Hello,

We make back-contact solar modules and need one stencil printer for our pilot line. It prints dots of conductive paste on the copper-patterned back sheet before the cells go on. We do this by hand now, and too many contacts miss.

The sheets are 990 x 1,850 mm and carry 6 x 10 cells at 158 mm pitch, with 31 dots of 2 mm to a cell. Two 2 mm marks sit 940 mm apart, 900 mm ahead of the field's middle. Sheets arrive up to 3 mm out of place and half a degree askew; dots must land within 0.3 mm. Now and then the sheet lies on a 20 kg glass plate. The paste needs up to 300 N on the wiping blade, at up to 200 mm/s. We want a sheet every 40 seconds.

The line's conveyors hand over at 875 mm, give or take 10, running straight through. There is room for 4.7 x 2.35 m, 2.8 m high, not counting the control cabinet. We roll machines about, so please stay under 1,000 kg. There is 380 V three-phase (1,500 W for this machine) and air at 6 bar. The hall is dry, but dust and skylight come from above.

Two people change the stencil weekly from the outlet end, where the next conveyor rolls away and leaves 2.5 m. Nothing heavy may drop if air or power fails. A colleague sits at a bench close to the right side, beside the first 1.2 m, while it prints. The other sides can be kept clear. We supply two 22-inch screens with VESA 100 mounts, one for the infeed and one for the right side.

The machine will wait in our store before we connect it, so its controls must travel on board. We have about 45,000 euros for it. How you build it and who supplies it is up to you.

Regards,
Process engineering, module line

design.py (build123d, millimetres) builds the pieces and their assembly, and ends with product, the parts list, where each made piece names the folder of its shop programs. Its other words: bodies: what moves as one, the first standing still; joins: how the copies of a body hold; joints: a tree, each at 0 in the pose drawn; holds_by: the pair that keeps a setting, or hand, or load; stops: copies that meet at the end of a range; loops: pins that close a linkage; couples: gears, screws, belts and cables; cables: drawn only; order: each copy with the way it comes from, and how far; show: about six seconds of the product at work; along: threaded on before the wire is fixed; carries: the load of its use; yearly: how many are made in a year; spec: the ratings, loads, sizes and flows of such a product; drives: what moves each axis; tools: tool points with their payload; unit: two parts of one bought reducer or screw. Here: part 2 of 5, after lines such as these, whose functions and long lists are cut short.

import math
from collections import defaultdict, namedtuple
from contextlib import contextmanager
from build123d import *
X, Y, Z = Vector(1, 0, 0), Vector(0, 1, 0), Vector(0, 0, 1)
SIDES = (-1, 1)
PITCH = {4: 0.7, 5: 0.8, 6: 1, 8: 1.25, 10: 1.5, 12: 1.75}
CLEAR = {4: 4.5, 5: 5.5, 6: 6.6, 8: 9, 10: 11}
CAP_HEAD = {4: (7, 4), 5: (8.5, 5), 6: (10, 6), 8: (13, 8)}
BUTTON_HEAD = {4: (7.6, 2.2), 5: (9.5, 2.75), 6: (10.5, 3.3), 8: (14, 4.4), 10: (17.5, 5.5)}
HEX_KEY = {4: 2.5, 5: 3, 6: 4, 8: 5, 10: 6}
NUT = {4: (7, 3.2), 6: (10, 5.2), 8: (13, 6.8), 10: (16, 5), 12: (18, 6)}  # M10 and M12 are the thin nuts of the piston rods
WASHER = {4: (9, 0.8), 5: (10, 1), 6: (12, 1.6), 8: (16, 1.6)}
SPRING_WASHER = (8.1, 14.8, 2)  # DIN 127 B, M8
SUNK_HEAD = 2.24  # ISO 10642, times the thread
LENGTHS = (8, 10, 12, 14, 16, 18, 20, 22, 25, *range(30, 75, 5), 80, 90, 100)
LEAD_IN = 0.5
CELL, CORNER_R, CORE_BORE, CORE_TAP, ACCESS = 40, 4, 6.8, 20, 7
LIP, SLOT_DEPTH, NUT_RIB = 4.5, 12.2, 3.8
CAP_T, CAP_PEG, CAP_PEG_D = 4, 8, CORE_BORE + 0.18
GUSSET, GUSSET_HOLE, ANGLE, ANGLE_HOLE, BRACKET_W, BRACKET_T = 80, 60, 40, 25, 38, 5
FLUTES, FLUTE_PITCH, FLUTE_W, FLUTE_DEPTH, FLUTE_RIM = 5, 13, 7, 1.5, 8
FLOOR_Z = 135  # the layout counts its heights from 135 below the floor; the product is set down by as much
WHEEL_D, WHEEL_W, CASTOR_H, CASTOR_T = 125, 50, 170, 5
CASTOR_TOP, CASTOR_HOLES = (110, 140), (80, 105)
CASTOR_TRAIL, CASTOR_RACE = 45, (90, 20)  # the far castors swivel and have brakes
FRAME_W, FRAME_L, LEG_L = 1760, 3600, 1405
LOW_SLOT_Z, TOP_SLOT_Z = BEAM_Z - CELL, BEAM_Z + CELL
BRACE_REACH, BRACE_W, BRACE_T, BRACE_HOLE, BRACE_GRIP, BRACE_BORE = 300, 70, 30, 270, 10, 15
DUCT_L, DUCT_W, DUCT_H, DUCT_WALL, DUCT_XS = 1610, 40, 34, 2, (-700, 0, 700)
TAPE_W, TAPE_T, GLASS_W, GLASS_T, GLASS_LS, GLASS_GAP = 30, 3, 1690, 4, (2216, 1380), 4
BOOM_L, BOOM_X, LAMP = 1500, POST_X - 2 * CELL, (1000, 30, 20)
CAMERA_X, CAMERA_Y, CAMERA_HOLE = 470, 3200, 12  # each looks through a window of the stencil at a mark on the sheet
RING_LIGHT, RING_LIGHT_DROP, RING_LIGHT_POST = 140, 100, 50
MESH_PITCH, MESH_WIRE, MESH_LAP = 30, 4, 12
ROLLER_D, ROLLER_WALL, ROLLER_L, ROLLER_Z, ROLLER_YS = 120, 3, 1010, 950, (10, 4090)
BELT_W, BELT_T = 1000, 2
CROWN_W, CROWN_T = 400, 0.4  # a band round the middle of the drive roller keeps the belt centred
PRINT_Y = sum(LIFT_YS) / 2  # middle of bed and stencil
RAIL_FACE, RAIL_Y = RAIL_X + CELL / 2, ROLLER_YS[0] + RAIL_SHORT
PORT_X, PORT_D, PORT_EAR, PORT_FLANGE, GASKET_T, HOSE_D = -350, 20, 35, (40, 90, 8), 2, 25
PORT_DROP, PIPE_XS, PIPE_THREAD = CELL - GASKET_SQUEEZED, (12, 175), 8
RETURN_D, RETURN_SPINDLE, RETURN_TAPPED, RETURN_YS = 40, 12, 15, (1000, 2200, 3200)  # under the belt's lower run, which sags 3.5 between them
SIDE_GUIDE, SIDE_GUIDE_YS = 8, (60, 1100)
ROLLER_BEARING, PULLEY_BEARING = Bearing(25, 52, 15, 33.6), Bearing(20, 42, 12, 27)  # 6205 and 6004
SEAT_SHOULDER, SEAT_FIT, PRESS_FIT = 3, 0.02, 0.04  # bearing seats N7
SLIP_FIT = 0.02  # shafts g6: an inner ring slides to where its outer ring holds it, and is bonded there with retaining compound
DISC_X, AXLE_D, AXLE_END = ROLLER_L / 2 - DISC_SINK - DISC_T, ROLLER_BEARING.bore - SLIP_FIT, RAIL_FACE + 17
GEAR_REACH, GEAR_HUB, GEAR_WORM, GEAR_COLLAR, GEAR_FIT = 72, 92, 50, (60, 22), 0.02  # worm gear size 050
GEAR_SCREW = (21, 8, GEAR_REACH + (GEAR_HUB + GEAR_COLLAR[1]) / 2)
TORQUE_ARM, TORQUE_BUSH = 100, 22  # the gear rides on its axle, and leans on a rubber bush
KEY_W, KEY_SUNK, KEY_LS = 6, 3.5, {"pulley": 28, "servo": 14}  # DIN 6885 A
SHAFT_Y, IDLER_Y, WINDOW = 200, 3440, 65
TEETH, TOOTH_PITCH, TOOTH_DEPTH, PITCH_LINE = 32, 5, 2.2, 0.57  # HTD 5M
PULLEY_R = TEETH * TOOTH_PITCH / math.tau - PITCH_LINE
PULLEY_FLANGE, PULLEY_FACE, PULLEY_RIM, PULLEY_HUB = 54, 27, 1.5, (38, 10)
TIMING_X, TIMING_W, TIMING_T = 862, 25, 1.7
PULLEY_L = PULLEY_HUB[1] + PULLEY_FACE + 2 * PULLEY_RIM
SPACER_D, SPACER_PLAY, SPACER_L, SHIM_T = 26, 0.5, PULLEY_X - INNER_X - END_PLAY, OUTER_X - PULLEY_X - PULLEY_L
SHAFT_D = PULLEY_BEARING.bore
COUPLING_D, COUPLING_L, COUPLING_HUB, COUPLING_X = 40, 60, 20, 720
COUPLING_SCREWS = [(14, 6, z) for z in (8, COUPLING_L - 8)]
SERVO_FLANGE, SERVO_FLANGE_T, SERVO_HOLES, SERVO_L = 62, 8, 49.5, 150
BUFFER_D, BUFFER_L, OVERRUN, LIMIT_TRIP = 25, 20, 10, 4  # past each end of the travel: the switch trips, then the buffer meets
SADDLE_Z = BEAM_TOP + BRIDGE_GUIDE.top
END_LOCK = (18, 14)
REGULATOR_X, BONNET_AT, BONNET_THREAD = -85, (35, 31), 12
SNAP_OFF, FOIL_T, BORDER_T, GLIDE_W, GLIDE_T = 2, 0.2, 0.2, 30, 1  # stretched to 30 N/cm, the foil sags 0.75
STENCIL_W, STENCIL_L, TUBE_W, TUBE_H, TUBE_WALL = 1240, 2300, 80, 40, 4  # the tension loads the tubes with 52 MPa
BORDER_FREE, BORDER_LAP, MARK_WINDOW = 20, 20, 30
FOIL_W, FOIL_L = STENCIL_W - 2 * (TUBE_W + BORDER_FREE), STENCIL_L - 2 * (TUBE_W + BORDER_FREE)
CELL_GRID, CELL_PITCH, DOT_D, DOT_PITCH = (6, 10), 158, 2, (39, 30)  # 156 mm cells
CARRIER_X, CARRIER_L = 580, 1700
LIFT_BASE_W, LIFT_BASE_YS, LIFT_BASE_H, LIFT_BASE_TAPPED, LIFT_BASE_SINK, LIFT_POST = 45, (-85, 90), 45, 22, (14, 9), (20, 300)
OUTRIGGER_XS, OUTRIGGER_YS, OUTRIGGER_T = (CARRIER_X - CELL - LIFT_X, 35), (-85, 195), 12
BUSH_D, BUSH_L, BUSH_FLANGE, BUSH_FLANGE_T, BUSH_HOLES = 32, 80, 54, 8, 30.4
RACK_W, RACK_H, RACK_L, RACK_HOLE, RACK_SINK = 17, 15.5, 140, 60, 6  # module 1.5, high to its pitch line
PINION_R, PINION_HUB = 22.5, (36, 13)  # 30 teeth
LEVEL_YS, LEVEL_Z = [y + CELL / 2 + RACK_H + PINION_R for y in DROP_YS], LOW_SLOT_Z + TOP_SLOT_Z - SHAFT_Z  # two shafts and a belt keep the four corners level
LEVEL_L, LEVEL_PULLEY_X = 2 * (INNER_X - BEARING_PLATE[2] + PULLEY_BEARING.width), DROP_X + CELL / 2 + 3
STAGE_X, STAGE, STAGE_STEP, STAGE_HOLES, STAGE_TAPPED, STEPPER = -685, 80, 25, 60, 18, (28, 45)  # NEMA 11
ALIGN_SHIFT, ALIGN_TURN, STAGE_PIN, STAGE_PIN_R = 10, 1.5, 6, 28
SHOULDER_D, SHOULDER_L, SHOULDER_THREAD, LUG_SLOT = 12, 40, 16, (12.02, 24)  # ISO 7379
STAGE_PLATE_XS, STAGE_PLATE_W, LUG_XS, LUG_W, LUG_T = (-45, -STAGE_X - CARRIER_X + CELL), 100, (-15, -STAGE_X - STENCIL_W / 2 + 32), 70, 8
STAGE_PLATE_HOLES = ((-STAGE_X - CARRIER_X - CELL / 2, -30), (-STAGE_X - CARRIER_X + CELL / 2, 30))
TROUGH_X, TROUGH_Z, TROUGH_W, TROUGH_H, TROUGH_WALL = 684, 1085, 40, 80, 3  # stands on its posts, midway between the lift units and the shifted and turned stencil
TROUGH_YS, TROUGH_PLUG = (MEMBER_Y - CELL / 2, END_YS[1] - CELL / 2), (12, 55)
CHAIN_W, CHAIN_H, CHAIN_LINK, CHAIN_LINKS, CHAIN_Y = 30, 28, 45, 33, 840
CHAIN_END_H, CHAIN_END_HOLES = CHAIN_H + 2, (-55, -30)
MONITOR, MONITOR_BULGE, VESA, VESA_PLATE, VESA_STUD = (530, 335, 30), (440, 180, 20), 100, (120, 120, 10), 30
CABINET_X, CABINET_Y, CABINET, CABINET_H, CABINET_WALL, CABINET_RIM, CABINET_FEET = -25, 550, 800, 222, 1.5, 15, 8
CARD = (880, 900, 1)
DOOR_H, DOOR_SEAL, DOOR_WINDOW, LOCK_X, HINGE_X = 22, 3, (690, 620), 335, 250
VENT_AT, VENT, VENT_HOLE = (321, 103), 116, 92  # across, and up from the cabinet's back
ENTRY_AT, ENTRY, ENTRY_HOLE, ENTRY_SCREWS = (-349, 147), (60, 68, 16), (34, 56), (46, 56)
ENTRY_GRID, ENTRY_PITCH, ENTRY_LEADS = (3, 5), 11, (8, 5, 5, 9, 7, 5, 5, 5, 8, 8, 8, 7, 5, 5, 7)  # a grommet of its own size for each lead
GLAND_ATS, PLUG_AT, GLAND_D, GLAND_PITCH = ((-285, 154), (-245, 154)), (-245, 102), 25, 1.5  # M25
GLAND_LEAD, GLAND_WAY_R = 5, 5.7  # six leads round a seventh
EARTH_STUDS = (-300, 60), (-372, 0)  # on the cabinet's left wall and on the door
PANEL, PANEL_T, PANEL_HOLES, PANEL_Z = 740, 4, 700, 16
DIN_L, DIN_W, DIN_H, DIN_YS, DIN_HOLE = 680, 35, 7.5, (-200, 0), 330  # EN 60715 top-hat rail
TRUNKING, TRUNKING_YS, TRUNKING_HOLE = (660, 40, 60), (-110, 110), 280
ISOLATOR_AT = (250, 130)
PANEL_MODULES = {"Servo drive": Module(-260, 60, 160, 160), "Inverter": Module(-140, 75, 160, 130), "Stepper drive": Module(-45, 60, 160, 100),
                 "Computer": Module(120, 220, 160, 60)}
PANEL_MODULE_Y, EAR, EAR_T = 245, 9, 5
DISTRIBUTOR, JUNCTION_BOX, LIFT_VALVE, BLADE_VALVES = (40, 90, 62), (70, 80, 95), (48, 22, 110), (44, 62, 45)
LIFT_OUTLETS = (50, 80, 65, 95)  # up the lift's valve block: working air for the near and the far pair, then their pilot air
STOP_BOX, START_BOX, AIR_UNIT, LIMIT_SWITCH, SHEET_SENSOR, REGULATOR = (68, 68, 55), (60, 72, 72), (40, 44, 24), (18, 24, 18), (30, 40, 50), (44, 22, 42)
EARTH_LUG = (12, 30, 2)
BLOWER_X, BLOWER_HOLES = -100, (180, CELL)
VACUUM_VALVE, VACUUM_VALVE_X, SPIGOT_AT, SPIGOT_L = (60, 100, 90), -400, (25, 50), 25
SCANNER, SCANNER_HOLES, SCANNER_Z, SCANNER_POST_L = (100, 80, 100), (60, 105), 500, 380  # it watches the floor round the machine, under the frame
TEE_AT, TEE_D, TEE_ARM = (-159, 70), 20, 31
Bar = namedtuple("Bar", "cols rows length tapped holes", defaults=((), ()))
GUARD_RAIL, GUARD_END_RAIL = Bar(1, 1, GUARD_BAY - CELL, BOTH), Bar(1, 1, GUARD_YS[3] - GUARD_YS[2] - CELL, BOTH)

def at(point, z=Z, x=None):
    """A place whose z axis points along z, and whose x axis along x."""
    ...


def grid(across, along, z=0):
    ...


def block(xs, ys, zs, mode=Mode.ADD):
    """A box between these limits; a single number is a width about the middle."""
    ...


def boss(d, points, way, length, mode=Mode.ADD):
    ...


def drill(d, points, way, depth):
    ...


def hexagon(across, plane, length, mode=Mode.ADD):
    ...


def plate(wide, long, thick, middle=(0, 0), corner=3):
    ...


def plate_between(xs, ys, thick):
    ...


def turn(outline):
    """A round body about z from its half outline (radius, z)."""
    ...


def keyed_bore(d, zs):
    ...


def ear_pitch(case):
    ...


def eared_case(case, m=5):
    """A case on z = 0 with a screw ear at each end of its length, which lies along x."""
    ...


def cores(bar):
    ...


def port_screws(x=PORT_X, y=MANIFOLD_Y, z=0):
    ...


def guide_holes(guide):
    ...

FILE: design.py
def make_stage_plate():
    with BuildPart() as arm:
        plate_between(STAGE_PLATE_XS, (-STAGE_PLATE_W / 2, STAGE_PLATE_W / 2), OUTRIGGER_T)
        drill(CLEAR[6], grid(STAGE_HOLES, STAGE_HOLES), Z, OUTRIGGER_T)
        drill(CLEAR[8], STAGE_PLATE_HOLES, Z, OUTRIGGER_T)
    return arm.part


def mitred_tube(length):
    """Lies flat along x; length is that of its outer face, at -y."""
    with BuildPart() as tube:
        with BuildSketch():
            Trapezoid(length, TUBE_W, 45)
        extrude(amount=TUBE_H / 2, both=True)
        block(length, TUBE_W - 2 * TUBE_WALL, TUBE_H - 2 * TUBE_WALL, Mode.SUBTRACT)
    return tube.part


def make_stencil_side():
    return mitred_tube(STENCIL_L)


def make_stencil_end():
    with BuildPart() as tube:
        add(mitred_tube(STENCIL_W))
        drill(4, [(0, -TUBE_W / 2, 0)], Y, TUBE_WALL)  # vents the frame while it is welded
    return tube.part


def make_pivot_lug():
    with BuildPart() as lug:
        plate_between(LUG_XS, (-LUG_W / 2, LUG_W / 2), LUG_T)
        drill(SHOULDER_D, [(0, 0, 0)], Z, LUG_T)
    return lug.part


def make_slotted_lug():
    with BuildPart() as lug:
        plate_between(LUG_XS, (-LUG_W / 2, LUG_W / 2), LUG_T)
        with BuildSketch():
            SlotCenterToCenter(LUG_SLOT[1], LUG_SLOT[0], rotation=90)
        extrude(amount=LUG_T, mode=Mode.SUBTRACT)
    return lug.part


def cell_dots():
    """31 to a cell: 4 x 4 for the emitter and 3 x 5 for the base."""
    return [p.position for p in GridLocations(DOT_PITCH[0], DOT_PITCH[0], 4, 4).local_locations + GridLocations(*DOT_PITCH, 3, 5).local_locations]


def mark_windows():
    return [Vector(s * CAMERA_X, CAMERA_Y - PRINT_Y) for s in SIDES]


def make_stencil_foil():
    """A camera sees a window's rim and the sheet's mark in it at once. No blade passes over the windows."""
    with BuildPart() as foil:
        dots = [middle.position + dot for middle in GridLocations(CELL_PITCH, CELL_PITCH, *CELL_GRID).local_locations for dot in cell_dots()]
        openings = [Wire.make_circle(d / 2, Plane(spot)) for d, spots in ((DOT_D, dots), (MARK_WINDOW, mark_windows())) for spot in spots]
        extrude(Face(Wire.make_rect(FOIL_W, FOIL_L), openings), FOIL_T, dir=Z, clean=False)
    return foil.part


def panel_screws():
    """The M4 threads of the cabinet's mounting panel: for rails, trunking and drives."""
    return ([(s * DIN_HOLE, y) for y in DIN_YS for s in SIDES] + [(s * TRUNKING_HOLE, y) for y in TRUNKING_YS for s in SIDES]
            + [(m.x, PANEL_MODULE_Y + s * ear_pitch(m[1:]) / 2) for m in PANEL_MODULES.values() for s in SIDES])


def make_mounting_panel():
    with BuildPart() as panel:
        plate(PANEL, PANEL, PANEL_T)
        drill(CLEAR[8], grid(PANEL_HOLES, PANEL_HOLES), Z, PANEL_T)
        drill(4, panel_screws(), Z, PANEL_T)
    return panel.part


# ---------------------------------------------------------------- bought: fasteners and profile fittings

def shank(m, length):
    return [(0, -length), (m / 2 - PITCH[m] / 2, -length), (m / 2, PITCH[m] / 2 - length)]


def make_cap_screw(m, length):
    across, high = CAP_HEAD[m]
    with BuildPart() as screw:
        turn(shank(m, length) + [(m / 2, 0), (across / 2, 0), (across / 2, 0.9 * high), (across / 2 - 0.1 * high, high), (0, high)])
        hexagon(0.75 * m, Plane.XY.offset(high), -0.55 * high, Mode.SUBTRACT)
    return screw.part


def make_button_screw(m, length):
    across, high = BUTTON_HEAD[m]
    with BuildPart() as screw:
        turn(shank(m, length) + [(m / 2, 0), (across / 2, 0), (across / 2, 0.15 * high), (0.42 * across, 0.55 * high), (0.24 * across, high), (0, high)])
        hexagon(HEX_KEY[m], Plane.XY.offset(high), -0.6 * high, Mode.SUBTRACT)
    return screw.part


def make_sunk_screw(m, length):
    with BuildPart() as screw:
        turn(shank(m, length) + [(m / 2, (1 - SUNK_HEAD) * m / 2), (SUNK_HEAD * m / 2, 0), (0, 0)])
        hexagon(HEX_KEY[m], Plane.XY, -0.4 * m, Mode.SUBTRACT)
    return screw.part


def make_set_screw(m, length):
    with BuildPart() as screw:
        turn(shank(m, length) + [(m / 2, 0), (0, 0)])
        hexagon(m / 2, Plane.XY, -0.5 * m, Mode.SUBTRACT)
    return screw.part


def make_shoulder_screw():
    """Its shoulder seats on z = 0, and is 0.02 under its size."""
    r, head = SHOULDER_D / 2 - 0.01, SHOULDER_L + 8
    with BuildPart() as screw:
        turn(shank(10, SHOULDER_THREAD) + [(5, -3), (4, -3), (4, 0), (r, 0), (r, SHOULDER_L), (9, SHOULDER_L), (9, head), (0, head)])
        hexagon(6, Plane.XY.offset(head), -5, Mode.SUBTRACT)
    return screw.part


def make_washer(m):
    with BuildPart() as washer:
        boss(WASHER[m][0], [(0, 0, 0)], Z, WASHER[m][1])
        drill(m + (0.3 if m < 6 else 0.4), [(0, 0, 0)], Z, WASHER[m][1])
    return washer.part


def make_spring_washer():
    bore, outside, thick = SPRING_WASHER
    with BuildPart() as washer:
        boss(outside, [(0, 0, 0)], Z, thick)
        drill(bore, [(0, 0, 0)], Z, thick)
        block((0, outside), 0.8, (0, thick), Mode.SUBTRACT)
    return washer.part


def make_hex_bolt(m, length):
    with BuildPart() as bolt:
        turn(shank(m, length) + [(m / 2, 0), (0, 0)])
        hexagon(NUT[m][0], Plane.XY, 0.66 * m)
    return bolt.part


def make_nut(m):
    with BuildPart() as nut:
        hexagon(NUT[m][0], Plane.XY, NUT[m][1])
        drill(m, [(0, 0, 0)], Z, NUT[m][1])
    return nut.part


def make_slot_nut():
    """Its shoulders, z = 0, bear under the lips; the slot runs along x."""
    half = ((4.3, -6.4), (6.7, -4), (6.7, 0), (3.9, 0), (3.9, NUT_RIB))
    with BuildPart() as nut:
        with BuildSketch(Plane.YZ):
            Polygon(*half, *[(-y, z) for y, z in half[::-1]], align=None)
        extrude(amount=11, both=True)
        drill(8, [(0, 0, NUT_RIB)], -Z, SLOT_DEPTH)
    return nut.part


def make_hammer_nut(m):
    with BuildPart() as nut:
        turn([(m / 2, -5), (7, -5), (9.5, -2.5), (9.5, 0), (3.9, 0), (3.9, 2.2), (m / 2, 2.2)])
        block(7.9, 20, 20, Mode.INTERSECT)
    return nut.part


def make_end_cap(cols, rows):
    with BuildPart() as cap:
        plate(cols * CELL, rows * CELL, CAP_T, corner=CORNER_R)
        boss(CAP_PEG_D, cores(Bar(cols, rows, 0)), -Z, CAP_PEG)
        chamfer(cap.edges().group_by(Axis.Z)[0], LEAD_IN)
    return cap.part


def bracket(size, hole):
    """Die cast, with a rib at each side; its legs lie along x and z."""
    with BuildPart() as cast:
        with BuildSketch(Plane.XZ):
            Polygon((0, 0), (size, 0), (size, BRACKET_T), (BRACKET_T, size), (0, size), align=None)
        extrude(amount=BRACKET_W / 2, both=True)
        block((BRACKET_T, size), BRACKET_W - 8, (BRACKET_T, size), Mode.SUBTRACT)
        drill(CLEAR[8], [(hole, 0, 0)], Z, BRACKET_T)
        drill(CLEAR[8], [(0, 0, hole)], X, BRACKET_T)
    return cast.part


def make_gusset(travel=0):
    """Its ribs are fluted outside, square to their sloping edge. With a travel, the hole in its upright leg is a slot."""
    edge = (GUSSET + BRACKET_T) / math.sqrt(2) - FLUTE_RIM
    with BuildPart() as cast:
        add(bracket(GUSSET, GUSSET_HOLE))
        for s in SIDES:
            with BuildSketch(Plane((0, s * BRACKET_W / 2, 0), x_dir=X + Z, z_dir=-s * Y)):
                for v in (FLUTE_PITCH * (k - (FLUTES - 1) / 2) for k in range(FLUTES)):
                    with Locations(((abs(v) + FLUTE_RIM + edge) / 2, v)):
                        SlotOverall(edge - abs(v) - FLUTE_RIM, FLUTE_W)
            extrude(amount=FLUTE_DEPTH, mode=Mode.SUBTRACT)
        if travel:
            with BuildSketch(Plane((0, 0, GUSSET_HOLE), x_dir=Z, z_dir=X)):
                SlotCenterToCenter(2 * travel, CLEAR[8])
            extrude(amount=BRACKET_T, mode=Mode.SUBTRACT)
    return cast.part


def make_angle_bracket():
    return bracket(ANGLE, ANGLE_HOLE)


def make_key(length):
    with BuildPart() as key:
        with BuildSketch():
            SlotOverall(length, KEY_W)
        extrude(amount=KEY_W)
    return key.part


# ---------------------------------------------------------------- bought: frame

def make_castor_fork(trail=0):
    """One that trails hangs from a ball race, and has a pedal that locks race and wheel."""
    axle, (reach, top) = WHEEL_D / 2 - CASTOR_H, (22, 2 - CASTOR_RACE[1]) if trail else (45, -1)
    with BuildPart() as fork:
        with BuildSketch():
            RectangleRounded(*CASTOR_TOP, 8)
        extrude(amount=-CASTOR_T)
        if trail:
            boss(CASTOR_RACE[0], [(0, 0, 0)], -Z, CASTOR_RACE[1])
            block((reach, trail + 70), WHEEL_W, (top, top - 5))
        for s in SIDES:
            with BuildSketch(Plane.XZ.offset(s * (WHEEL_W + 6 + CASTOR_T) / 2)):
                Polygon((-reach, top), (trail - 13, axle - 3), (trail + 13, axle - 3), (reach + trail, top), align=None)
                with Locations((trail, axle)):
                    Circle(14)
            extrude(amount=CASTOR_T / 2, both=True)
            hexagon(18, Plane((trail, s * (WHEEL_W / 2 + 3 + CASTOR_T), axle), z_dir=s * Y), 1.2 if trail else 6)
        boss(12, [(trail, -WHEEL_W / 2 - 4, axle)], Y, WHEEL_W + 8)
        drill(CLEAR[10], grid(*CASTOR_HOLES), -Z, CASTOR_T)
    return fork.part


def make_castor_wheel():
    with BuildPart() as wheel:
        turn([(6.05, -WHEEL_W / 2 - 2.9), (12, -WHEEL_W / 2 - 2.9), (14, -7), (46, -7), (48, -WHEEL_W / 2), (WHEEL_D / 2, -WHEEL_W / 2),
              (WHEEL_D / 2, WHEEL_W / 2), (48, WHEEL_W / 2), (46, 7), (14, 7), (12, WHEEL_W / 2 + 2.9), (6.05, WHEEL_W / 2 + 2.9)])
        fillet(wheel.edges().filter_by(GeomType.CIRCLE).group_by(SortBy.RADIUS)[-1], 6)
    return wheel.part


def make_duct():
    with BuildPart() as duct:
        block(DUCT_L, DUCT_H, (0, DUCT_W - DUCT_WALL))
        block(DUCT_L, DUCT_H - 2 * DUCT_WALL, (DUCT_WALL + 1, DUCT_W), Mode.SUBTRACT)
        drill(CLEAR[5], [(x, 0, 0) for x in DUCT_XS], Z, DUCT_WALL + 1)
    return duct.part


def make_duct_lid():
    with BuildPart() as lid:
        block(DUCT_L, DUCT_H, (0, DUCT_WALL))
        for s in SIDES:
            block(DUCT_L, (s * (DUCT_H / 2 - DUCT_WALL - 1), s * (DUCT_H / 2 - DUCT_WALL)), (-5, 0))
    return lid.part


def make_glass(length):
    with BuildPart() as pane:
        block(GLASS_W, (0, length), (0, GLASS_T))
    return pane.part


def make_glazing_tape():
    with BuildPart() as tape:
        block(TAPE_W, (0, FRAME_L), (0, TAPE_T))
    return tape.part


def make_side_guide():
    with BuildPart() as strip:
        block(SIDE_GUIDE, SIDE_GUIDE_YS, (0, SIDE_GUIDE))
    return strip.part


def make_glide_tape():
    with BuildPart() as tape:
        block(GLIDE_W, CARRIER_L, (0, GLIDE_T))
    return tape.part


def make_stencil_border():
    with BuildPart() as border:
        with BuildSketch():
            Rectangle(STENCIL_W, STENCIL_L)
            Rectangle(FOIL_W - 2 * BORDER_LAP, FOIL_L - 2 * BORDER_LAP, mode=Mode.SUBTRACT)
        extrude(amount=BORDER_T)
    return border.part


def make_mesh(clear):
    """Two layers of wire over this clear height; x is along the guard and y is up."""
    long, high = GUARD_RAIL.length + 2 * MESH_LAP, clear + 2 * MESH_LAP
    standing, lying = [int(span // MESH_PITCH) for span in (GUARD_RAIL.length, clear)]
    with BuildPart() as mesh:
        boss(MESH_WIRE - 0.05, [(MESH_PITCH * (k - (standing - 1) / 2), -high / 2, MESH_WIRE / 2) for k in range(standing)], Y, high)
        boss(MESH_WIRE - 0.05, [(-long / 2, MESH_PITCH * (k - (lying - 1) / 2), -MESH_WIRE / 2) for k in range(lying)], X, long)
    return mesh.part


def make_monitor():
    """Its VESA face is z = 0, and the screen looks along z."""
    (wide, high, thick), (back_w, back_h, back_t) = MONITOR, MONITOR_BULGE
    with BuildPart() as monitor:
        with BuildSketch():
            RectangleRounded(back_w - back_t, back_h - back_t, 20)
        with BuildSketch(Plane.XY.offset(back_t)):
            RectangleRounded(back_w + back_t, back_h + back_t, 30)
        loft()
        with BuildSketch(Plane.XY.offset(back_t)):
            RectangleRounded(wide, high, 6)
        extrude(amount=thick)
        block(wide - 44, high - 56, (back_t + thick - 2, back_t + thick), Mode.SUBTRACT)
        with Locations((0, back_h / 2, back_t / 2)):
            with GridLocations(12, 1, 31, 1):
                Box(5, 16, 10, mode=Mode.SUBTRACT)  # vents
        drill(4, grid(VESA, VESA), Z, 10)
    return monitor.part


def make_mouse():
    with BuildPart() as mouse:
        add(scale(Sphere(1, arc_size1=0, align=None, mode=Mode.PRIVATE), (55, 32, 36), mode=Mode.PRIVATE))
    return mouse.part


def make_camera():
    with BuildPart() as camera:
        plate(44, 44, 50)
        boss(34, [(0, 0, 50)], Z, 38)
        drill(4, [(s * CAMERA_HOLE, 0, 0) for s in SIDES], Z, 9)
    return camera.part


def make_ring_light():
    posts = [(s * RING_LIGHT_POST, 0, 0) for s in SIDES]
    with BuildPart() as light:
        boss(14, posts, Z, RING_LIGHT_DROP - 10)
        boss(RING_LIGHT, [(0, 0, RING_LIGHT_DROP - 10)], Z, 10)
        drill(70, [(0, 0, RING_LIGHT_DROP - 10)], Z, 10)
        drill(4, posts, Z, 9)
    return light.part


def make_lamp():
    with BuildPart() as lamp:
        eared_case((LAMP[1], LAMP[0], LAMP[2]))
    return lamp.part


# ---------------------------------------------------------------- bought: drives and guides

def make_inner_ring(bearing):
    with BuildPart() as ring:
        boss(bearing.land, [(0, 0, 0)], Z, bearing.width)
        drill(bearing.bore, [(0, 0, 0)], Z, bearing.width)
    return ring.part


def make_outer_ring(bearing):
    """With its balls and seals, which stand back from the faces."""
    r, seal, race, w = bearing.outside / 2, bearing.land / 2 + 0.1, bearing.outside / 2 - SEAT_SHOULDER - 0.5, bearing.width
    with BuildPart() as ring:
        turn([(seal, 0.3), (race, 0.3), (race, 0), (r, 0), (r, w), (race, w), (race, w - 0.3), (seal, w - 0.3)])
    return ring.part


def loop_of_belt(centres, r, thick, wide):
    """Round two wheels of radius r, the first on z, the second along x."""
    with BuildPart() as belt:
        with BuildSketch():
            SlotCenterPoint((centres / 2, 0), (centres, 0), 2 * (r + thick))
            SlotCenterPoint((centres / 2, 0), (centres, 0), 2 * r, mode=Mode.SUBTRACT)
        extrude(amount=wide / 2, both=True)
    return belt.part


def make_crown_band():
    with BuildPart() as band:
        Cylinder(ROLLER_D / 2 + CROWN_T, CROWN_W)
        Cylinder(ROLLER_D / 2, CROWN_W, mode=Mode.SUBTRACT)
    return band.part


def make_axle(end):  # one ground bar through both discs and both bearings
    with BuildPart() as axle:
        boss(AXLE_D, [(0, 0, -AXLE_END)], Z, AXLE_END + end)
        chamfer(axle.edges().filter_by(GeomType.CIRCLE), LEAD_IN)
    return axle.part


def make_return_roller():
    with BuildPart() as roller:
        Cylinder(RETURN_D / 2, ROLLER_L)
        Cylinder(RETURN_SPINDLE / 2 + 0.05, ROLLER_L, mode=Mode.SUBTRACT)
    return roller.part


def make_return_spindle():
    with BuildPart() as spindle:
        Cylinder(RETURN_SPINDLE / 2, 2 * RAIL_FACE)
        for s in SIDES:
            drill(6, [(0, 0, s * RAIL_FACE)], -s * Z, RETURN_TAPPED)
    return spindle.part


def make_conveyor_belt():
    return loop_of_belt(ROLLER_YS[1] - ROLLER_YS[0], ROLLER_D / 2, BELT_T, BELT_W)


def make_timing_belt():  # an open length with teeth, whose two ends lie in the clamps: drawn smooth and closed
    return loop_of_belt(IDLER_Y - SHAFT_Y, PULLEY_R, TIMING_T, TIMING_W)


def make_level_belt():  # its teeth are left out
    return loop_of_belt(LEVEL_YS[1] - LEVEL_YS[0], PULLEY_R, TIMING_T, TIMING_W)


def make_level_shaft():
    with BuildPart() as shaft:
        Cylinder((SHAFT_D - SLIP_FIT) / 2, LEVEL_L)
        chamfer(shaft.edges().filter_by(GeomType.CIRCLE), LEAD_IN)
    return shaft.part


def make_rack():  # drawn to its pitch line, without teeth
    with BuildPart() as rack:
        block(RACK_L, RACK_W, (0, RACK_H))
        with Locations(*[(s * RACK_HOLE, 0, RACK_H) for s in SIDES]):
            CounterBoreHole(CLEAR[5] / 2, CAP_HEAD[5][0] / 2 + 0.5, RACK_SINK, RACK_H)
    return rack.part


def make_pinion():  # drawn to its pitch circle, without teeth
    hub_d, hub_l = PINION_HUB
    with BuildPart() as pinion:
        Cylinder(PINION_R - 0.1, RACK_W)
        boss(hub_d, [(0, 0, RACK_W / 2)], Z, hub_l)
        drill(SHAFT_D + GEAR_FIT, [(0, 0, -RACK_W / 2)], Z, RACK_W + hub_l)
        drill(6, [(0, 0, (RACK_W + hub_l) / 2)], Y, hub_d / 2)
    return pinion.part


def make_pulley(keyed=True):
    hub_d, hub_l = PULLEY_HUB
    with BuildPart() as pulley:
        with BuildSketch(Plane.XY.offset(hub_l + PULLEY_RIM)):
            Circle(PULLEY_R)
            with PolarLocations(PULLEY_R, TEETH):
                SlotOverall(2 * TOOTH_DEPTH, 3.1, mode=Mode.SUBTRACT)
        extrude(amount=PULLEY_FACE)
        boss(PULLEY_FLANGE, [(0, 0, hub_l), (0, 0, PULLEY_L - PULLEY_RIM)], Z, PULLEY_RIM)
        boss(hub_d, [(0, 0, 0)], Z, hub_l)
        if keyed:
            keyed_bore(SHAFT_D + GEAR_FIT, (0, PULLEY_L))
        else:
            drill(SHAFT_D + GEAR_FIT, [(0, 0, 0)], Z, PULLEY_L)
            drill(5, [(0, 0, hub_l / 2)], X, hub_d / 2)
        drill(5, [(0, 0, hub_l / 2)], Y, hub_d / 2)
    return pulley.part


def make_shim_ring():
    with BuildPart() as shim:
        boss(SPACER_D, [(0, 0, 0)], Z, SHIM_T)
        drill(SHAFT_D + 0.2, [(0, 0, 0)], Z, SHIM_T)
    return shim.part


def make_coupling():
    """Metal bellows between two slit clamping hubs."""
    r, folds = COUPLING_D / 2, 4
    step = (COUPLING_L - 2 * COUPLING_HUB) / (2 * folds)
    bellows = [(r - 1 if k % 2 else r - 5, COUPLING_HUB + k * step) for k in range(2 * folds + 1)]
    with BuildPart() as coupling:
        turn([(SHAFT_D / 2, 0), (r, 0), (r, COUPLING_HUB), *bellows, (r, COUPLING_L - COUPLING_HUB), (r, COUPLING_L), (SHAFT_D / 2, COUPLING_L)])
        for zs in ((0, COUPLING_HUB - 3), (COUPLING_L - COUPLING_HUB + 3, COUPLING_L)):
            block((0, r), 1.5, zs, Mode.SUBTRACT)
        drill(7.5, COUPLING_SCREWS, Y, r)
        drill(CLEAR[4], COUPLING_SCREWS, -Y, COUPLING_SCREWS[0][1])
        drill(4, COUPLING_SCREWS, -Y, 2 * r)
    return coupling.part


def make_servo():
    """Its flange is z = 0: planetary gear, motor and encoder follow along z; the plug points along -x."""
    with BuildPart() as servo:
        plate(SERVO_FLANGE, SERVO_FLANGE, SERVO_FLANGE_T)
        boss(56, [(0, 0, 0)], Z, 55)
        with BuildSketch(Plane.XY.offset(55)):
            Rectangle(58, 58)
            Rectangle(60, 60, rotation=45, mode=Mode.INTERSECT)
        extrude(amount=SERVO_L - 55)
        boss(2 * (PULLEY_BEARING.outside / 2 - SEAT_SHOULDER) - 0.05, [(0, 0, 0)], -Z, 2)
        boss(18, [(0, 0, SERVO_L - 14)], -X, 72)
        drill(32.1, [(0, 0, -2)], Z, 26.1)
        drill(40.1, [(0, 0, 17.9)], Z, 6.2)
        drill(CLEAR[5], grid(SERVO_HOLES, SERVO_HOLES), Z, SERVO_FLANGE_T)
    return servo.part


def make_servo_output():
    with BuildPart() as sleeve:
        boss(32, [(0, 0, 1)], Z, 23)
        boss(40, [(0, 0, 18)], Z, 6)
        keyed_bore(SHAFT_D + GEAR_FIT, (1, 21))
    return sleeve.part


def make_gearmotor():
    """The hollow shaft lies along z and the motor points along -x; only the sleeve of the torque arm's bush reaches z = 0."""
    worm, eye = (0, GEAR_WORM, GEAR_REACH), (0, TORQUE_ARM, 0)
    with BuildPart() as gear:
        with BuildSketch(Plane.XY.offset(4)):
            SlotCenterPoint((0, TORQUE_ARM / 2), eye[:2], 36)
        extrude(amount=TORQUE_BUSH - 8)
        boss(16, [eye], Z, TORQUE_BUSH)
        boss(70, [(0, 0, 4)], Z, GEAR_REACH)
        block(120, (-60, 84), (GEAR_REACH - 43, GEAR_REACH + 43))
        boss(70, [worm], -X, 70)
        boss(120, [Vector(worm) - 70 * X], -X, 180)
        boss(100, [Vector(worm) - 250 * X], -X, 45)  # fan cover and encoder
        block((-180, -100), (GEAR_WORM - 40, GEAR_WORM + 40), (GEAR_REACH + 50, GEAR_REACH + 95))  # terminal box
        drill(40.1, [(0, 0, 0)], Z, 2 * GEAR_REACH)
        drill(60.1, [(0, 0, GEAR_REACH - 10.1)], Z, 20.2)
        drill(8.2, [eye], Z, TORQUE_BUSH)
    return gear.part


def make_gearmotor_output():
    """Its outer end is a slit collar, which a screw draws shut on the axle."""
    (collar_d, collar_l), end = GEAR_COLLAR, GEAR_REACH + GEAR_HUB / 2
    with BuildPart() as sleeve:
        boss(40, [(0, 0, end - GEAR_HUB)], Z, GEAR_HUB)
        boss(60, [(0, 0, GEAR_REACH - 10)], Z, 20)
        boss(collar_d, [(0, 0, end)], Z, collar_l)
        drill(ROLLER_BEARING.bore, [(0, 0, 0)], Z, end + collar_l)
        block((0, collar_d), 1.5, (end - collar_l, end + collar_l), Mode.SUBTRACT)
        drill(14, [GEAR_SCREW], Y, collar_d)
        drill(CLEAR[8], [GEAR_SCREW], -Y, GEAR_SCREW[1])
        drill(8, [GEAR_SCREW], -Y, collar_d)
    return sleeve.part


def rail_section(guide, play):
    w, h = guide.width / 2 + play, guide.high
    half = [(w, -play), (w, 0.45 * h), (0.73 * w, 0.58 * h), (0.73 * w, 0.68 * h), (w, 0.8 * h), (w, h + play)]
    with BuildSketch(Plane.YZ) as section:
        Polygon(*half, *[(-y, z) for y, z in half[::-1]], align=None)
    return section.sketch


def make_guide_rail(guide):
    """Stands on z = 0 and runs along x."""
    with BuildPart() as rail:
        extrude(rail_section(guide, 0), guide.length / 2, both=True)
        with Locations(*[(x, 0, guide.high) for x in guide_holes(guide)]):
            CounterBoreHole(CLEAR[guide.screw] / 2, guide.head / 2, guide.sink, guide.high)
    return rail.part


def make_carriage(guide):
    with BuildPart() as carriage:
        block(guide.block, guide.across, (4.6, guide.top))
        block(guide.long, guide.across - 1.5, (4.6, guide.top - 1.5))
        extrude(rail_section(guide, 0.1), guide.long, both=True, mode=Mode.SUBTRACT)
        drill(guide.thread, grid(*guide.holes, guide.top), -Z, guide.tapped)
    return carriage.part

def make_buffer():
    with BuildPart() as buffer:
        turn(shank(8, 16) + [(4, 0), (BUFFER_D / 2, 0), (BUFFER_D / 2, BUFFER_L), (0, BUFFER_L)])
    return buffer.part


def ports(c):
    return [Vector(c.side / 2, 0, -z) for z in (c.cap / 2, c.body - c.cap / 2)]


def lock_port(c):
    return Vector(0, -c.side / 2 - END_LOCK[1], c.cap / 2 - c.body)


def make_cylinder_body(c, locked=False):
    """Its front face is z = 0 and the rod points along z; a valve or silencer stands on each port, toward x."""
    with BuildPart() as body:
        with BuildSketch(Plane.XY.offset(-c.cap), Plane.XY.offset(-c.body)):
            RectangleRounded(c.side, c.side, 5)
        extrude(amount=c.cap)
        with BuildSketch(Plane.XY.offset(-c.cap)):
            RectangleRounded(c.side - 3, c.side - 3, 6)
            with PolarLocations(c.side / 2 - 1.5, 4):
                Rectangle(6, 5, mode=Mode.SUBTRACT)  # slots for the reed switches
        extrude(amount=2 * c.cap - c.body)
        boss(c.collar, [(0, 0, 0)], Z, c.collar_l)
        boss(14, ports(c), X, 20)
        if locked:  # a spring bolt catches the piston at the top, and pilot air draws it back
            boss(END_LOCK[0], [lock_port(c)], Y, END_LOCK[1])
        drill(c.bore, [(0, 0, -c.cap)], -Z, c.body - 2 * c.cap)
        drill(c.rod + 0.1, [(0, 0, -c.cap)], Z, c.cap + c.collar_l)
        drill(6, grid(c.holes, c.holes), -Z, 16)
        drill(9, grid(c.holes, c.holes, -c.body), Z, 4)
    return body.part


def make_cylinder_rod(c):
    rear, piston = c.cap - c.body + 0.1, c.body - 2 * c.cap - c.stroke - 0.2
    with BuildPart() as rod:
        turn([(0, rear), (c.bore / 2 - 0.05, rear), (c.bore / 2 - 0.05, rear + piston), (c.rod / 2, rear + piston), (c.rod / 2, c.stand),
              (c.thread / 2, c.stand), (c.thread / 2, c.stand + c.thread_l - 1), (c.thread / 2 - 1, c.stand + c.thread_l), (0, c.stand + c.thread_l)])
    return rod.part


def make_guide_post():
    with BuildPart() as post:
        boss(LIFT_POST[0], [(0, 0, 0)], Z, LIFT_POST[1])
        chamfer(post.edges().filter_by(GeomType.CIRCLE), 1)
    return post.part


def make_ball_bush():
    with BuildPart() as bush:
        boss(BUSH_FLANGE, [(0, 0, 0)], Z, BUSH_FLANGE_T)
        boss(BUSH_D, [(0, 0, 0)], Z, BUSH_L)
        drill(LIFT_POST[0] + 0.04, [(0, 0, 0)], Z, BUSH_L)
        drill(CLEAR[5], grid(BUSH_HOLES, BUSH_HOLES), Z, BUSH_FLANGE_T)
    return bush.part


def dovetail(way, z, play, mode):
    """The way of a stage along that direction, on the plane z."""
    with BuildSketch(Plane((0, 0, z), x_dir=Z.cross(way), z_dir=way)) as section:
        Polygon((-14 - play, 0), (14 + play, 0), (18 + play, 6 + play), (-18 - play, 6 + play), align=None)
    extrude(section.sketch, STAGE / 2, both=True, mode=mode)


def stage_way(way, shift):
    """The lower half of a slide: dovetail, and the slot that stops it."""
    dovetail(way, STAGE_STEP, 0, Mode.ADD)
    with BuildSketch(Plane(Z.cross(way) * STAGE_PIN_R + Z * STAGE_STEP, x_dir=way, z_dir=-Z)) as stop:
        SlotCenterToCenter(2 * shift, STAGE_PIN + 0.02)
    extrude(stop.sketch, 5, mode=Mode.SUBTRACT)


def stage_table(way):
    dovetail(way, 0, 0.05, Mode.SUBTRACT)
    boss(STAGE_PIN, [Z.cross(way) * STAGE_PIN_R], -Z, 4)


def make_stage_base(shift):
    """Its motor lies beside it, and turns the feed screw by a covered belt."""
    (side, long), edge = STEPPER, STAGE / 2
    with BuildPart() as base:
        block(STAGE, STAGE, (0, STAGE_STEP))
        stage_way(X, shift)
        block((-edge - 12, -edge), (-side / 2, edge + 3 + side), (1, STAGE_STEP - 1))
        block((-edge, long - edge), (edge + 3, edge + 3 + side), (1, 1 + side))
        drill(6, grid(STAGE_HOLES, STAGE_HOLES), Z, 12)
    return base.part


def make_stage_cross_slide():
    """Its motor stands on a neck, in line with the feed screw."""
    (side, long), neck = STEPPER, ALIGN_SHIFT + 5
    with BuildPart() as slide:
        block(STAGE, STAGE, (0, STAGE_STEP))
        stage_table(X)
        stage_way(Y, ALIGN_SHIFT)
        boss(20, [(0, -STAGE / 2, STAGE_STEP / 2)], -Y, neck)
        block(side, (-STAGE / 2 - neck - long, -STAGE / 2 - neck), ((STAGE_STEP - side) / 2, (STAGE_STEP + side) / 2))
    return slide.part


def make_stage_table(way):
    with BuildPart() as slide:
        block(STAGE, STAGE, (0, STAGE_STEP))
        stage_table(way)
        drill(10, [(0, 0, STAGE_STEP)], -Z, STAGE_TAPPED)
    return slide.part


def make_blower():
    """Its foot is z = 0, and it hangs along z; the side channel looks along y."""
    with BuildPart() as blower:
        plate(BLOWER_HOLES[0] + 30, 2 * CELL, EAR_T)
        block(100, 70, (0, 70))
        boss(140, [(0, -110, 130)], Y, 170)
        boss(240, [(0, 60, 130)], Y, 85)
        boss(44, [(s * 50, 145, 60) for s in SIDES], Y, 40)
        drill(CLEAR[8], grid(*BLOWER_HOLES), Z, EAR_T)
    return blower.part


def spigots(y):
    return [(s * SPIGOT_AT[0], y, SPIGOT_AT[1]) for s in SIDES]


def make_vacuum_valve():
    """Hangs along z; its spigots for bed and blower look along y."""
    wide, long, high = VACUUM_VALVE
    with BuildPart() as valve:
        eared_case(VACUUM_VALVE)
        boss(HOSE_D, spigots(wide / 2), Y, SPIGOT_L)
        boss(40, [(0, 0, high)], Z, 45)  # coil
        boss(30, [(0, -wide / 2, SPIGOT_AT[1])], -Y, 20)  # the vent's filter
    return valve.part


def make_hose_flange():
    """Its face is z = 0; the elbow hangs along z and its socket opens along x."""
    with BuildPart() as flange:
        plate(*PORT_FLANGE)
        block((-16, PIPE_XS[0] + PIPE_THREAD), 34, (0, PORT_DROP + 17))
        drill(HOSE_D, [(PIPE_XS[0], 0, PORT_DROP)], X, PIPE_THREAD)
        drill(PORT_D, [(0, 0, 0)], Z, PORT_DROP + 12)
        drill(PORT_D - 1, [(0, 0, PORT_DROP)], X, 50)
        drill(5, port_screws(0, 0), Z, PORT_FLANGE[2])
    return flange.part


def make_suction_pipe():
    with BuildPart() as pipe:
        boss(HOSE_D, [(PIPE_XS[0], 0, PORT_DROP)], X, PIPE_XS[1] - PIPE_XS[0])
        drill(PORT_D - 1, [(0, 0, PORT_DROP)], X, PIPE_XS[1])
    return pipe.part


def make_chain_run():
    """The links of the energy chain that always lie in the trough; they run along x."""
    with BuildPart() as chain:
        block((-2 * EAR, 0), CHAIN_W, (0, 3))
        for s in SIDES:
            block((0, CHAIN_LINKS * CHAIN_LINK), (s * (CHAIN_W / 2 - 5), s * CHAIN_W / 2), (0, CHAIN_H))
        with Locations(*[(k * CHAIN_LINK, 0, z) for k in range(CHAIN_LINKS) for z in (0, CHAIN_H - 3)]):
            Box(CHAIN_LINK / 2, CHAIN_W - 10, 3, align=(Align.MIN, Align.CENTER, Align.MIN))
        drill(CLEAR[4], [(-EAR, s * CHAIN_W / 4, 0) for s in SIDES], Z, 3)
    return chain.part


def make_trough_plug():
    """Closes the trough's near end above the leads."""
    with BuildPart() as plug:
        block(TROUGH_W - 2 * TROUGH_WALL, (0, TROUGH_PLUG[0]), (-TROUGH_PLUG[1], 0))
    return plug.part


def make_chain_end():
    with BuildPart() as end:
        block((CHAIN_END_HOLES[0] - EAR, CHAIN_W / 2), CELL, (0, EAR_T))
        block(CHAIN_W, CELL, (0, CHAIN_END_H))
        drill(CHAIN_H - 4, [(0, -CELL / 2, CHAIN_END_H / 2)], Y, CELL)
        drill(CLEAR[5], [(x, 0, 0) for x in CHAIN_END_HOLES], Z, EAR_T)
    return end.part


# ---------------------------------------------------------------- bought: controls

def make_case(case, m=5):
    with BuildPart() as unit:
        eared_case(case, m)
    return unit.part


def make_distributor():
    wide, long, high = DISTRIBUTOR
    with BuildPart() as unit:
        eared_case(DISTRIBUTOR)
        sockets = [(long * (k - 1.5) / 4.4, -wide / 2, z) for k in range(4) for z in (20, 46)]
        boss(15, sockets, -Y, 10)  # M12 sockets
    return unit.part


def make_lift_valve():
    wide, long, high = LIFT_VALVE
    with BuildPart() as valve:
        eared_case(LIFT_VALVE)
        boss(long - 2, [(0, s * wide / 4, high) for s in SIDES], Z, 24)  # coils
        boss(12, [(-long / 2, s * wide / 4, z) for s in SIDES for z in LIFT_OUTLETS[:2]], -X, 3)
        boss(8, [(-long / 2, s * wide / 4, z) for s in SIDES for z in LIFT_OUTLETS[2:]], -X, 3)  # pilot outlets
    return valve.part


def make_regulator():
    with BuildPart() as body:
        eared_case(REGULATOR)
        block(2 * BONNET_AT[0], REGULATOR[0], (20, REGULATOR[2]))
        for s in SIDES:
            drill(BONNET_THREAD, [(s * BONNET_AT[0], 0, BONNET_AT[1])], -s * X, 8)
        drill(11, [(s * ear_pitch(REGULATOR) / 2, 0, 20) for s in SIDES], Z, REGULATOR[2])
    return body.part


def make_regulator_bonnet():
    """Holds the setting knob above the body, and the gauge below it."""
    with BuildPart() as bonnet:
        turn([(0, -6), (BONNET_THREAD / 2, -6), (BONNET_THREAD / 2, 0), (20, 0), (20, 22), (15, 26), (15, 30), (18, 30), (18, 48), (0, 48)])
    return bonnet.part


def make_air_unit():
    with BuildPart() as unit:
        eared_case(AIR_UNIT)
        boss(36, [(0, 0, AIR_UNIT[2])], Z, 38)
    return unit.part


def make_limit_switch():
    """Stands beside the side beam and looks up, along y, at the saddle."""
    with BuildPart() as switch:
        eared_case(LIMIT_SWITCH)
        block(LIMIT_SWITCH[1] - 6, (0, SADDLE_Z - TOP_SLOT_Z - 3), (3, LIMIT_SWITCH[2]))
    return switch.part


def make_sheet_sensor():
    """Its head looks slantwise down at the belt. From the sheet's trailing edge, the belt's encoder counts the way to the bed."""
    with BuildPart() as sensor:
        eared_case(SHEET_SENSOR)
        block(SHEET_SENSOR[1], (0, 55), (22, SHEET_SENSOR[2] + 4))
    return sensor.part


def make_scanner():
    """Its back is z = 0; the round head hangs along -x, below the end of its post."""
    wide, long, high = SCANNER
    with BuildPart() as scanner:
        plate_between((-long / 2, SCANNER_HOLES[1] + EAR), (-CELL / 2, CELL / 2), EAR_T)
        plate(long, wide, high, corner=8)
        with Locations(at((-long / 2, 0, high / 2), -X)):
            Cone(0.45 * wide, 0.35 * wide, 60, align=(Align.CENTER, Align.CENTER, Align.MIN))
        drill(CLEAR[5], [(x, 0, 0) for x in SCANNER_HOLES], Z, EAR_T)
    return scanner.part


def make_tube_tee():
    with BuildPart() as tee:
        for way in (X, -X, -Y):
            boss(TEE_D - 4 * (way == -Y), [(0, 0, 0)], way, TEE_ARM)
        boss(TEE_D, [-Y * (TEE_ARM - 14)], -Y, 14)
        for way in (X, -X, -Y):
            drill(12, [(0, 0, 0)], way, TEE_ARM)
    return tee.part


def make_earth_lug():
    """Its teeth cut through the anodising; the barrel points along y."""
    wide, long, thick = EARTH_LUG
    with BuildPart() as lug:
        plate(wide, long, thick, (0, (long - wide) / 2))
        boss(6, [(0, long - wide / 2, 3)], -Y, 12)
        drill(CLEAR[6], [(0, 0, 0)], Z, thick)
    return lug.part


def make_mushroom():
    with BuildPart() as button:
        turn([(0, 0), (12, 0), (12, 16), (20, 16), (20, 24), (14, 30), (0, 31)])
    return button.part


def make_start_knob():
    with BuildPart() as knob:
        boss(56, [(0, 0, 0)], Z, 6)
        block(56, 12, (0, 22))
    return knob.part


def round_plug(d, length):
    """Hangs from its lead, which enters at z = 0."""
    with BuildPart() as plug:
        turn([(0, 0), (0.3 * d, 0), (d / 2, -0.3 * length), (d / 2, -0.8 * length), (0.35 * d, -0.8 * length), (0.35 * d, -length), (0, -length)])
    return plug.part


def make_power_plug():
    return round_plug(12, 42)


def make_line_plug():
    return round_plug(20, 55)


def make_video_plug():
    with BuildPart() as plug:
        with BuildSketch(Plane.XZ):
            Polygon((-5, 0), (-17, -18), (-17, -40), (-9, -40), (-9, -46), (9, -46), (9, -40), (17, -40), (17, -18), (5, 0), align=None)
        extrude(amount=7, both=True)
    return plug.part


def on_wall(spot):
    """A spot on the cabinet's near wall."""
    return spot[0], -CABINET / 2, spot[1]


def entry_screws():
    return [on_wall((ENTRY_AT[0] + u, ENTRY_AT[1] + v)) for u, v, _ in grid(*ENTRY_SCREWS)]


def entry_ways():
    return [p.position for p in GridLocations(ENTRY_PITCH, ENTRY_PITCH, *ENTRY_GRID).local_locations]


def gland_ways():
    return [p.position for p in PolarLocations(GLAND_WAY_R, 6).local_locations] + [Vector()]


def make_cabinet():
    """Lies on its back, z = 0, on its wall lugs."""
    inside = CABINET - 2 * CABINET_WALL
    with BuildPart() as box:
        plate(CABINET, CABINET, CABINET_H)
        block(inside, inside, (CABINET_WALL, CABINET_H - CABINET_WALL), Mode.SUBTRACT)
        block(CABINET - 2 * CABINET_RIM, CABINET - 2 * CABINET_RIM, (CABINET_H / 2, CABINET_H), Mode.SUBTRACT)
        for x, y, _ in grid(CABINET - 54, CABINET - 30):
            block((x - 25, x + 25), (y - 35, y + 35), (-CABINET_FEET, 0))
            drill(9, [(x, y + math.copysign(25, y), 0)], -Z, CABINET_FEET)
        boss(18, grid(PANEL_HOLES, PANEL_HOLES), Z, PANEL_Z)
        drill(8, grid(PANEL_HOLES, PANEL_HOLES, PANEL_Z), -Z, PANEL_Z - 2)
        boss(9, entry_screws(), Y, 10)  # rivet nuts
        drill(5, entry_screws(), Y, 10)
        with Locations(on_wall(ENTRY_AT)):
            Box(ENTRY_HOLE[0], 2 * CABINET_WALL + 2, ENTRY_HOLE[1], mode=Mode.SUBTRACT)
        drill(GLAND_D + 0.4, [on_wall(spot) for spot in (*GLAND_ATS, PLUG_AT)], Y, CABINET_WALL)
        with Locations(on_wall(VENT_AT), (VENT_AT[0], CABINET / 2, VENT_AT[1])):
            Box(VENT_HOLE, 2 * CABINET_WALL + 2, VENT_HOLE, mode=Mode.SUBTRACT)
        drill(22.4, [(-CABINET / 2, *ISOLATOR_AT)], X, CABINET_WALL)
        boss(6, [(-CABINET / 2, *EARTH_STUDS[0])], X, 16)
    return box.part


def make_door_seal():
    with BuildPart() as seal:
        block(CABINET - 6, CABINET - 6, (0, DOOR_SEAL))
        block(CABINET - 2 * CABINET_RIM, CABINET - 2 * CABINET_RIM, (0, DOOR_SEAL), Mode.SUBTRACT)
    return seal.part


def make_door():
    with BuildPart() as door:
        plate(CABINET, CABINET, DOOR_H)
        chamfer(door.edges().group_by(Axis.Z)[-1], 1)
        block(CABINET - 4, CABINET - 4, (CABINET_WALL, DOOR_H - CABINET_WALL), Mode.SUBTRACT)
        block(CABINET - 2 * CABINET_RIM, CABINET - 2 * CABINET_RIM, (0, CABINET_WALL), Mode.SUBTRACT)
        block(*DOOR_WINDOW, (0, DOOR_H), Mode.SUBTRACT)
        boss(6, [(*EARTH_STUDS[1], DOOR_H - CABINET_WALL)], -Z, 14)
        for s in SIDES:  # hinges
            block((s * (HINGE_X - 30), s * (HINGE_X + 30)), (CABINET / 2, CABINET / 2 + 3), (-30, DOOR_H - 4))
            boss(10, [(s * (HINGE_X - 30), CABINET / 2 + 6, -DOOR_SEAL / 2)], s * X, 60)
        for s in SIDES:  # quarter-turn locks
            block((s * LOCK_X - 22, s * LOCK_X + 22), (-CABINET / 2 + 35, -CABINET / 2 + 65), (DOOR_H, DOOR_H + 5))
            drill(16, [(s * LOCK_X, -CABINET / 2 + 50, DOOR_H + 5)], -Z, 4)
    return door.part


def make_door_pane():
    with BuildPart() as pane:
        block(DOOR_WINDOW[0] + 24, DOOR_WINDOW[1] + 24, (-4, 0))
    return pane.part


def make_vent():
    """A louvred filter that snaps into the wall, whose outside is z = 0."""
    with BuildPart() as vent:
        plate(VENT, VENT, 8, corner=5)
        chamfer(vent.edges().group_by(Axis.Z)[-1], 3)
        block(VENT_HOLE - 0.4, VENT_HOLE - 0.4, (-14, 0))
        for s in SIDES:
            block((s * (VENT_HOLE / 2 - 1), s * (VENT_HOLE / 2 + 0.5)), 20, (-CABINET_WALL - 3, -CABINET_WALL))
        block(VENT_HOLE - 3.4, VENT_HOLE - 3.4, (-14, 0), Mode.SUBTRACT)
        with GridLocations(8, 1, 10, 1):
            Box(4.5, 80, 20, mode=Mode.SUBTRACT)
    return vent.part


def make_fan():
    with BuildPart() as fan:
        plate(VENT_HOLE - 3.4, VENT_HOLE - 3.4, 34)
        drill(84, [(0, 0, 0)], Z, 34)
        boss(36, [(0, 0, 6)], Z, 28)
        for turned in (0, 90):
            Box(86, 4, 34, rotation=(0, 0, turned), align=(Align.CENTER, Align.CENTER, Align.MIN))
    return fan.part


def make_cable_entry():
    with BuildPart() as entry:
        plate(*ENTRY)
        for way, d in zip(entry_ways(), ENTRY_LEADS):
            drill(d + 0.2, [way], Z, ENTRY[2])
        drill(CLEAR[5], grid(*ENTRY_SCREWS), Z, ENTRY[2])
    return entry.part


def make_gland(leads):
    with BuildPart() as gland:
        turn([(9, -10), (GLAND_D / 2, -10), (GLAND_D / 2, 0), (13.5, 0), (13.5, 18), (11, 24), (9, 24)])
        hexagon(30, Plane.XY, 5)
        drill(18, [(0, 0, 0)], Z, 5)
        boss(18, [(0, 0, 8)], Z, 10)  # the sealing insert
        for way, d in zip(gland_ways(), leads):
            drill(d + 0.2, [way], Z, 18)
    return gland.part


def make_blind_plug():
    with BuildPart() as plug:
        turn([(0, -10), (GLAND_D / 2, -10), (GLAND_D / 2, 0), (16, 0), (15, 4), (0, 4)])
        block(20, 2.5, (2, 4), Mode.SUBTRACT)
    return plug.part


def make_lock_nut(d):
    with BuildPart() as nut:
        hexagon(d + 6, Plane.XY, 6)
        drill(d, [(0, 0, 0)], Z, 6)
    return nut.part


def make_isolator_handle():
    with BuildPart() as handle:
        plate(64, 64, 8)
        boss(44, [(0, 0, 8)], Z, 8)
        block(50, 12, (8, 32))
        boss(22, [(0, 0, 0)], -Z, 12)
    return handle.part


def make_isolator():
    with BuildPart() as switch:
        plate(55, 70, 70)
        drill(22, [(0, 0, 0)], Z, 14)
    return switch.part


def make_din_rail():
    with BuildPart() as rail:
        block(DIN_L, DIN_W - 8, (0, DIN_H))
        block(DIN_L, DIN_W, (DIN_H - 1, DIN_H))
        block(DIN_L, DIN_W - 10, (1, DIN_H), Mode.SUBTRACT)
        drill(CLEAR[4], [(s * DIN_HOLE, 0, 0) for s in SIDES], Z, 1)
    return rail.part


def make_rail_module(module, poles=0):
    """Its clip, below z = 0, grips the lips of a top-hat rail; a row of terminals steps down at each end."""
    with BuildPart() as unit:
        block(module.wide, module.long, (0, 0.7 * module.high))
        block(module.wide, 0.55 * module.long, (0, module.high))
        block(module.wide, DIN_W + 3, (-3, 0))
        block(module.wide, DIN_W, (-1, 0), Mode.SUBTRACT)
        block(module.wide, DIN_W - 1.2, (-3, 0), Mode.SUBTRACT)
        poles = poles or max(round(module.wide / 18), 2)
        drill(4.5, [(module.wide * ((k + 0.5) / poles - 0.5), s * 0.39 * module.long, 0.7 * module.high) for k in range(poles) for s in SIDES], -Z, 5)
    return unit.part


def make_trunking():
    long, wide, high = TRUNKING
    with BuildPart() as duct:
        block(long, wide, (0, high))
        block(long, wide - 4, (2, high), Mode.SUBTRACT)
        with Locations((0, 0, high)):
            with GridLocations(30, 1, 21, 1):
                Box(14, wide, 2 * (high - 12), mode=Mode.SUBTRACT)
        drill(CLEAR[4], [(s * TRUNKING_HOLE, 0, 0) for s in SIDES], Z, 2)
    return duct.part


def make_card():
    with BuildPart() as card:
        block(CARD[0], CARD[1], (0, CARD[2]))
    return card.part


# ---------------------------------------------------------------- the layout: each copy is entered where it goes, in the order of assembly

places, bodies, joins, order = defaultdict(list), defaultdict(list), [], []
open_steps, open_bodies, kits, groups, screws_used = [order], ["frame"], {}, [], {}
STANDARDS = {"Cap screw": "ISO4762", "Button screw": "ISO7380", "Sunk screw": "ISO10642", "Set screw": "ISO4026", "Hex bolt": "ISO4017"}


def copy_of(piece, place, body=None):
    places[piece].append(place)
    bodies[body or open_bodies[-1]].append(name := f"{piece}-{len(places[piece])}")
    return name


def step(names, way=Z, travel=80, **words):
    open_steps[-1].append({"put": names, "from": way, "travel": travel, **words})
    return names


def put(piece, place, way=Z, travel=80, **words):
    return step([copy_of(piece, place)], way, travel, **words)[0]


def put_in_place(piece, place, how):
    open_steps[-1].append({"put": [name := copy_of(piece, place)], "in_place": how})
    return name


@contextmanager
def group(name, way=Z, travel=80):
    """What is entered inside is built on the bench, and then brought in as one."""
    groups.append(name)
    name = f"{name} {groups.count(name)}"
    open_steps.append([])
    yield open_steps[-1]
    built = open_steps.pop()
    open_steps[-1].append({"group": name, "steps": built})
    step(["@" + name], way, travel)


@contextmanager
def moving(body):
    open_bodies.append(body)
    yield
    open_bodies.pop()


def screws(kind, m, length, points, out, sunk=0):
    """Their heads bear at the points, on the side that out points to. On drives and on what travels they go in with medium threadlocker, unless they make a setting."""
    screws_used[piece := f"{kind} M{m}x{length}"] = f"{STANDARDS[kind]} M{m}x{length}"
    return step([copy_of(piece, at(point, out)) for point in points], out, length + sunk + 5)


def screws_on_washers(m, length, points, out, sunk=0, kind="Cap screw"):
    step([copy_of(f"Washer M{m}", at(point, out)) for point in points], out, sunk + 10)
    return screws(kind, m, length, [Vector(point) + out * WASHER[m][1] for point in points], out, sunk)


def member(piece, bar, start, along, way=Z, travel=80, ends=None, rows=None, across=None):
    """A length of profile. The screws in its ends slide into the slots of its neighbours, and are tightened through their access holes."""
    start = Vector(start)
    place = at(start, along, across or (Y if along == X else -X if along == Y else X))
    with group(piece.lower(), way, travel) as kit:
        name = put(piece, place)
        for end in bar.tapped if ends is None else ends:
            heads = [(place * Pos(x, y, bar.length + LIP if end else -LIP)).position for x, y in cores(bar) if rows is None or y in rows]
            screws("Button screw", 8, 20, heads, along if end else -along)
    kits[name] = kit, start, along, bar.length
    return name


def nuts(m, points, out, slot):
    """M8 nuts slide in from the nearer end of the profile named, before it is fitted; smaller ones drop into the slot along that direction, and turn."""
    for point in map(Vector, points):
        if m < 8:
            put(f"Hammer nut M{m}", at(point - out * LIP, out, slot), out, 15, turn={"at": point - Z * FLOOR_Z, "axis": out, "angle": 90})
            continue
        kit, start, along, length = kits[slot]
        run = (point - start).dot(along)
        kit.append({"put": [copy_of("Slot nut", at(point - out * LIP, out, along))], "from": along if run > length / 2 else -along, "travel": min(run, length - run) + 20})
        kit.sort(key=lambda s: -s["travel"] if s["put"][0].startswith("Slot nut") else -math.inf)


def slot_screws(m, points, out, grip, kind="Cap screw", sunk=0):
    return screws(kind, m, next(length for length in LENGTHS if length >= grip + 9), [Vector(point) + out * grip for point in points], out, sunk)


def mount(piece, place, m, points, out, slot, grip, kind="Cap screw"):
    """A piece that is screwed to nuts in a slot; the points lie on the profile's face."""
    nuts(m, points, out, slot)
    name = put(piece, place, out, 40)
    slot_screws(m, points, out, grip, kind)
    return name


def mount_case(piece, case, middle, out, along, slot=None, *parts):
    ears = [Vector(middle) + along * s * ear_pitch(case) / 2 for s in SIDES]
    nuts(5, ears, out, slot or along)
    names = step([copy_of(piece, at(middle, out, along))] + [copy_of(*part) for part in parts], out, 40)
    slot_screws(5, ears, out, EAR_T)
    return names


def corner_piece(piece, place, corner, legs, hole, grip, way):
    """A bracket or brace in a corner; legs are (direction, profile) for its two faces."""
    spots = [(Vector(corner) + along * hole, out, host) for (along, host), (out, _) in zip(legs, legs[::-1])]
    for point, out, host in spots:
        nuts(8, [point], out, host)
    put(piece, place, way, 40)
    for point, out, _ in spots:
        slot_screws(8, [point], out, grip, sunk=min(hole, BRACE_W))


def brace(corner, *legs):
    (a, _), (b, _) = legs
    corner_piece("Brace", at(corner, a.cross(b), a), corner, legs, BRACE_HOLE, BRACE_GRIP, (a + b).normalized())


def bracket_in(piece, hole, corner, *legs):
    (a, _), (b, _) = legs
    corner_piece(piece, at(corner, b, a), corner, legs, hole, BRACKET_T, (a + b).normalized())


def end_cap(bar, host, point, out, across=None):
    joins.append([put(f"End cap {bar.cols * CELL}x{bar.rows * CELL}", at(point, out, across), out, 20), host, "press"])
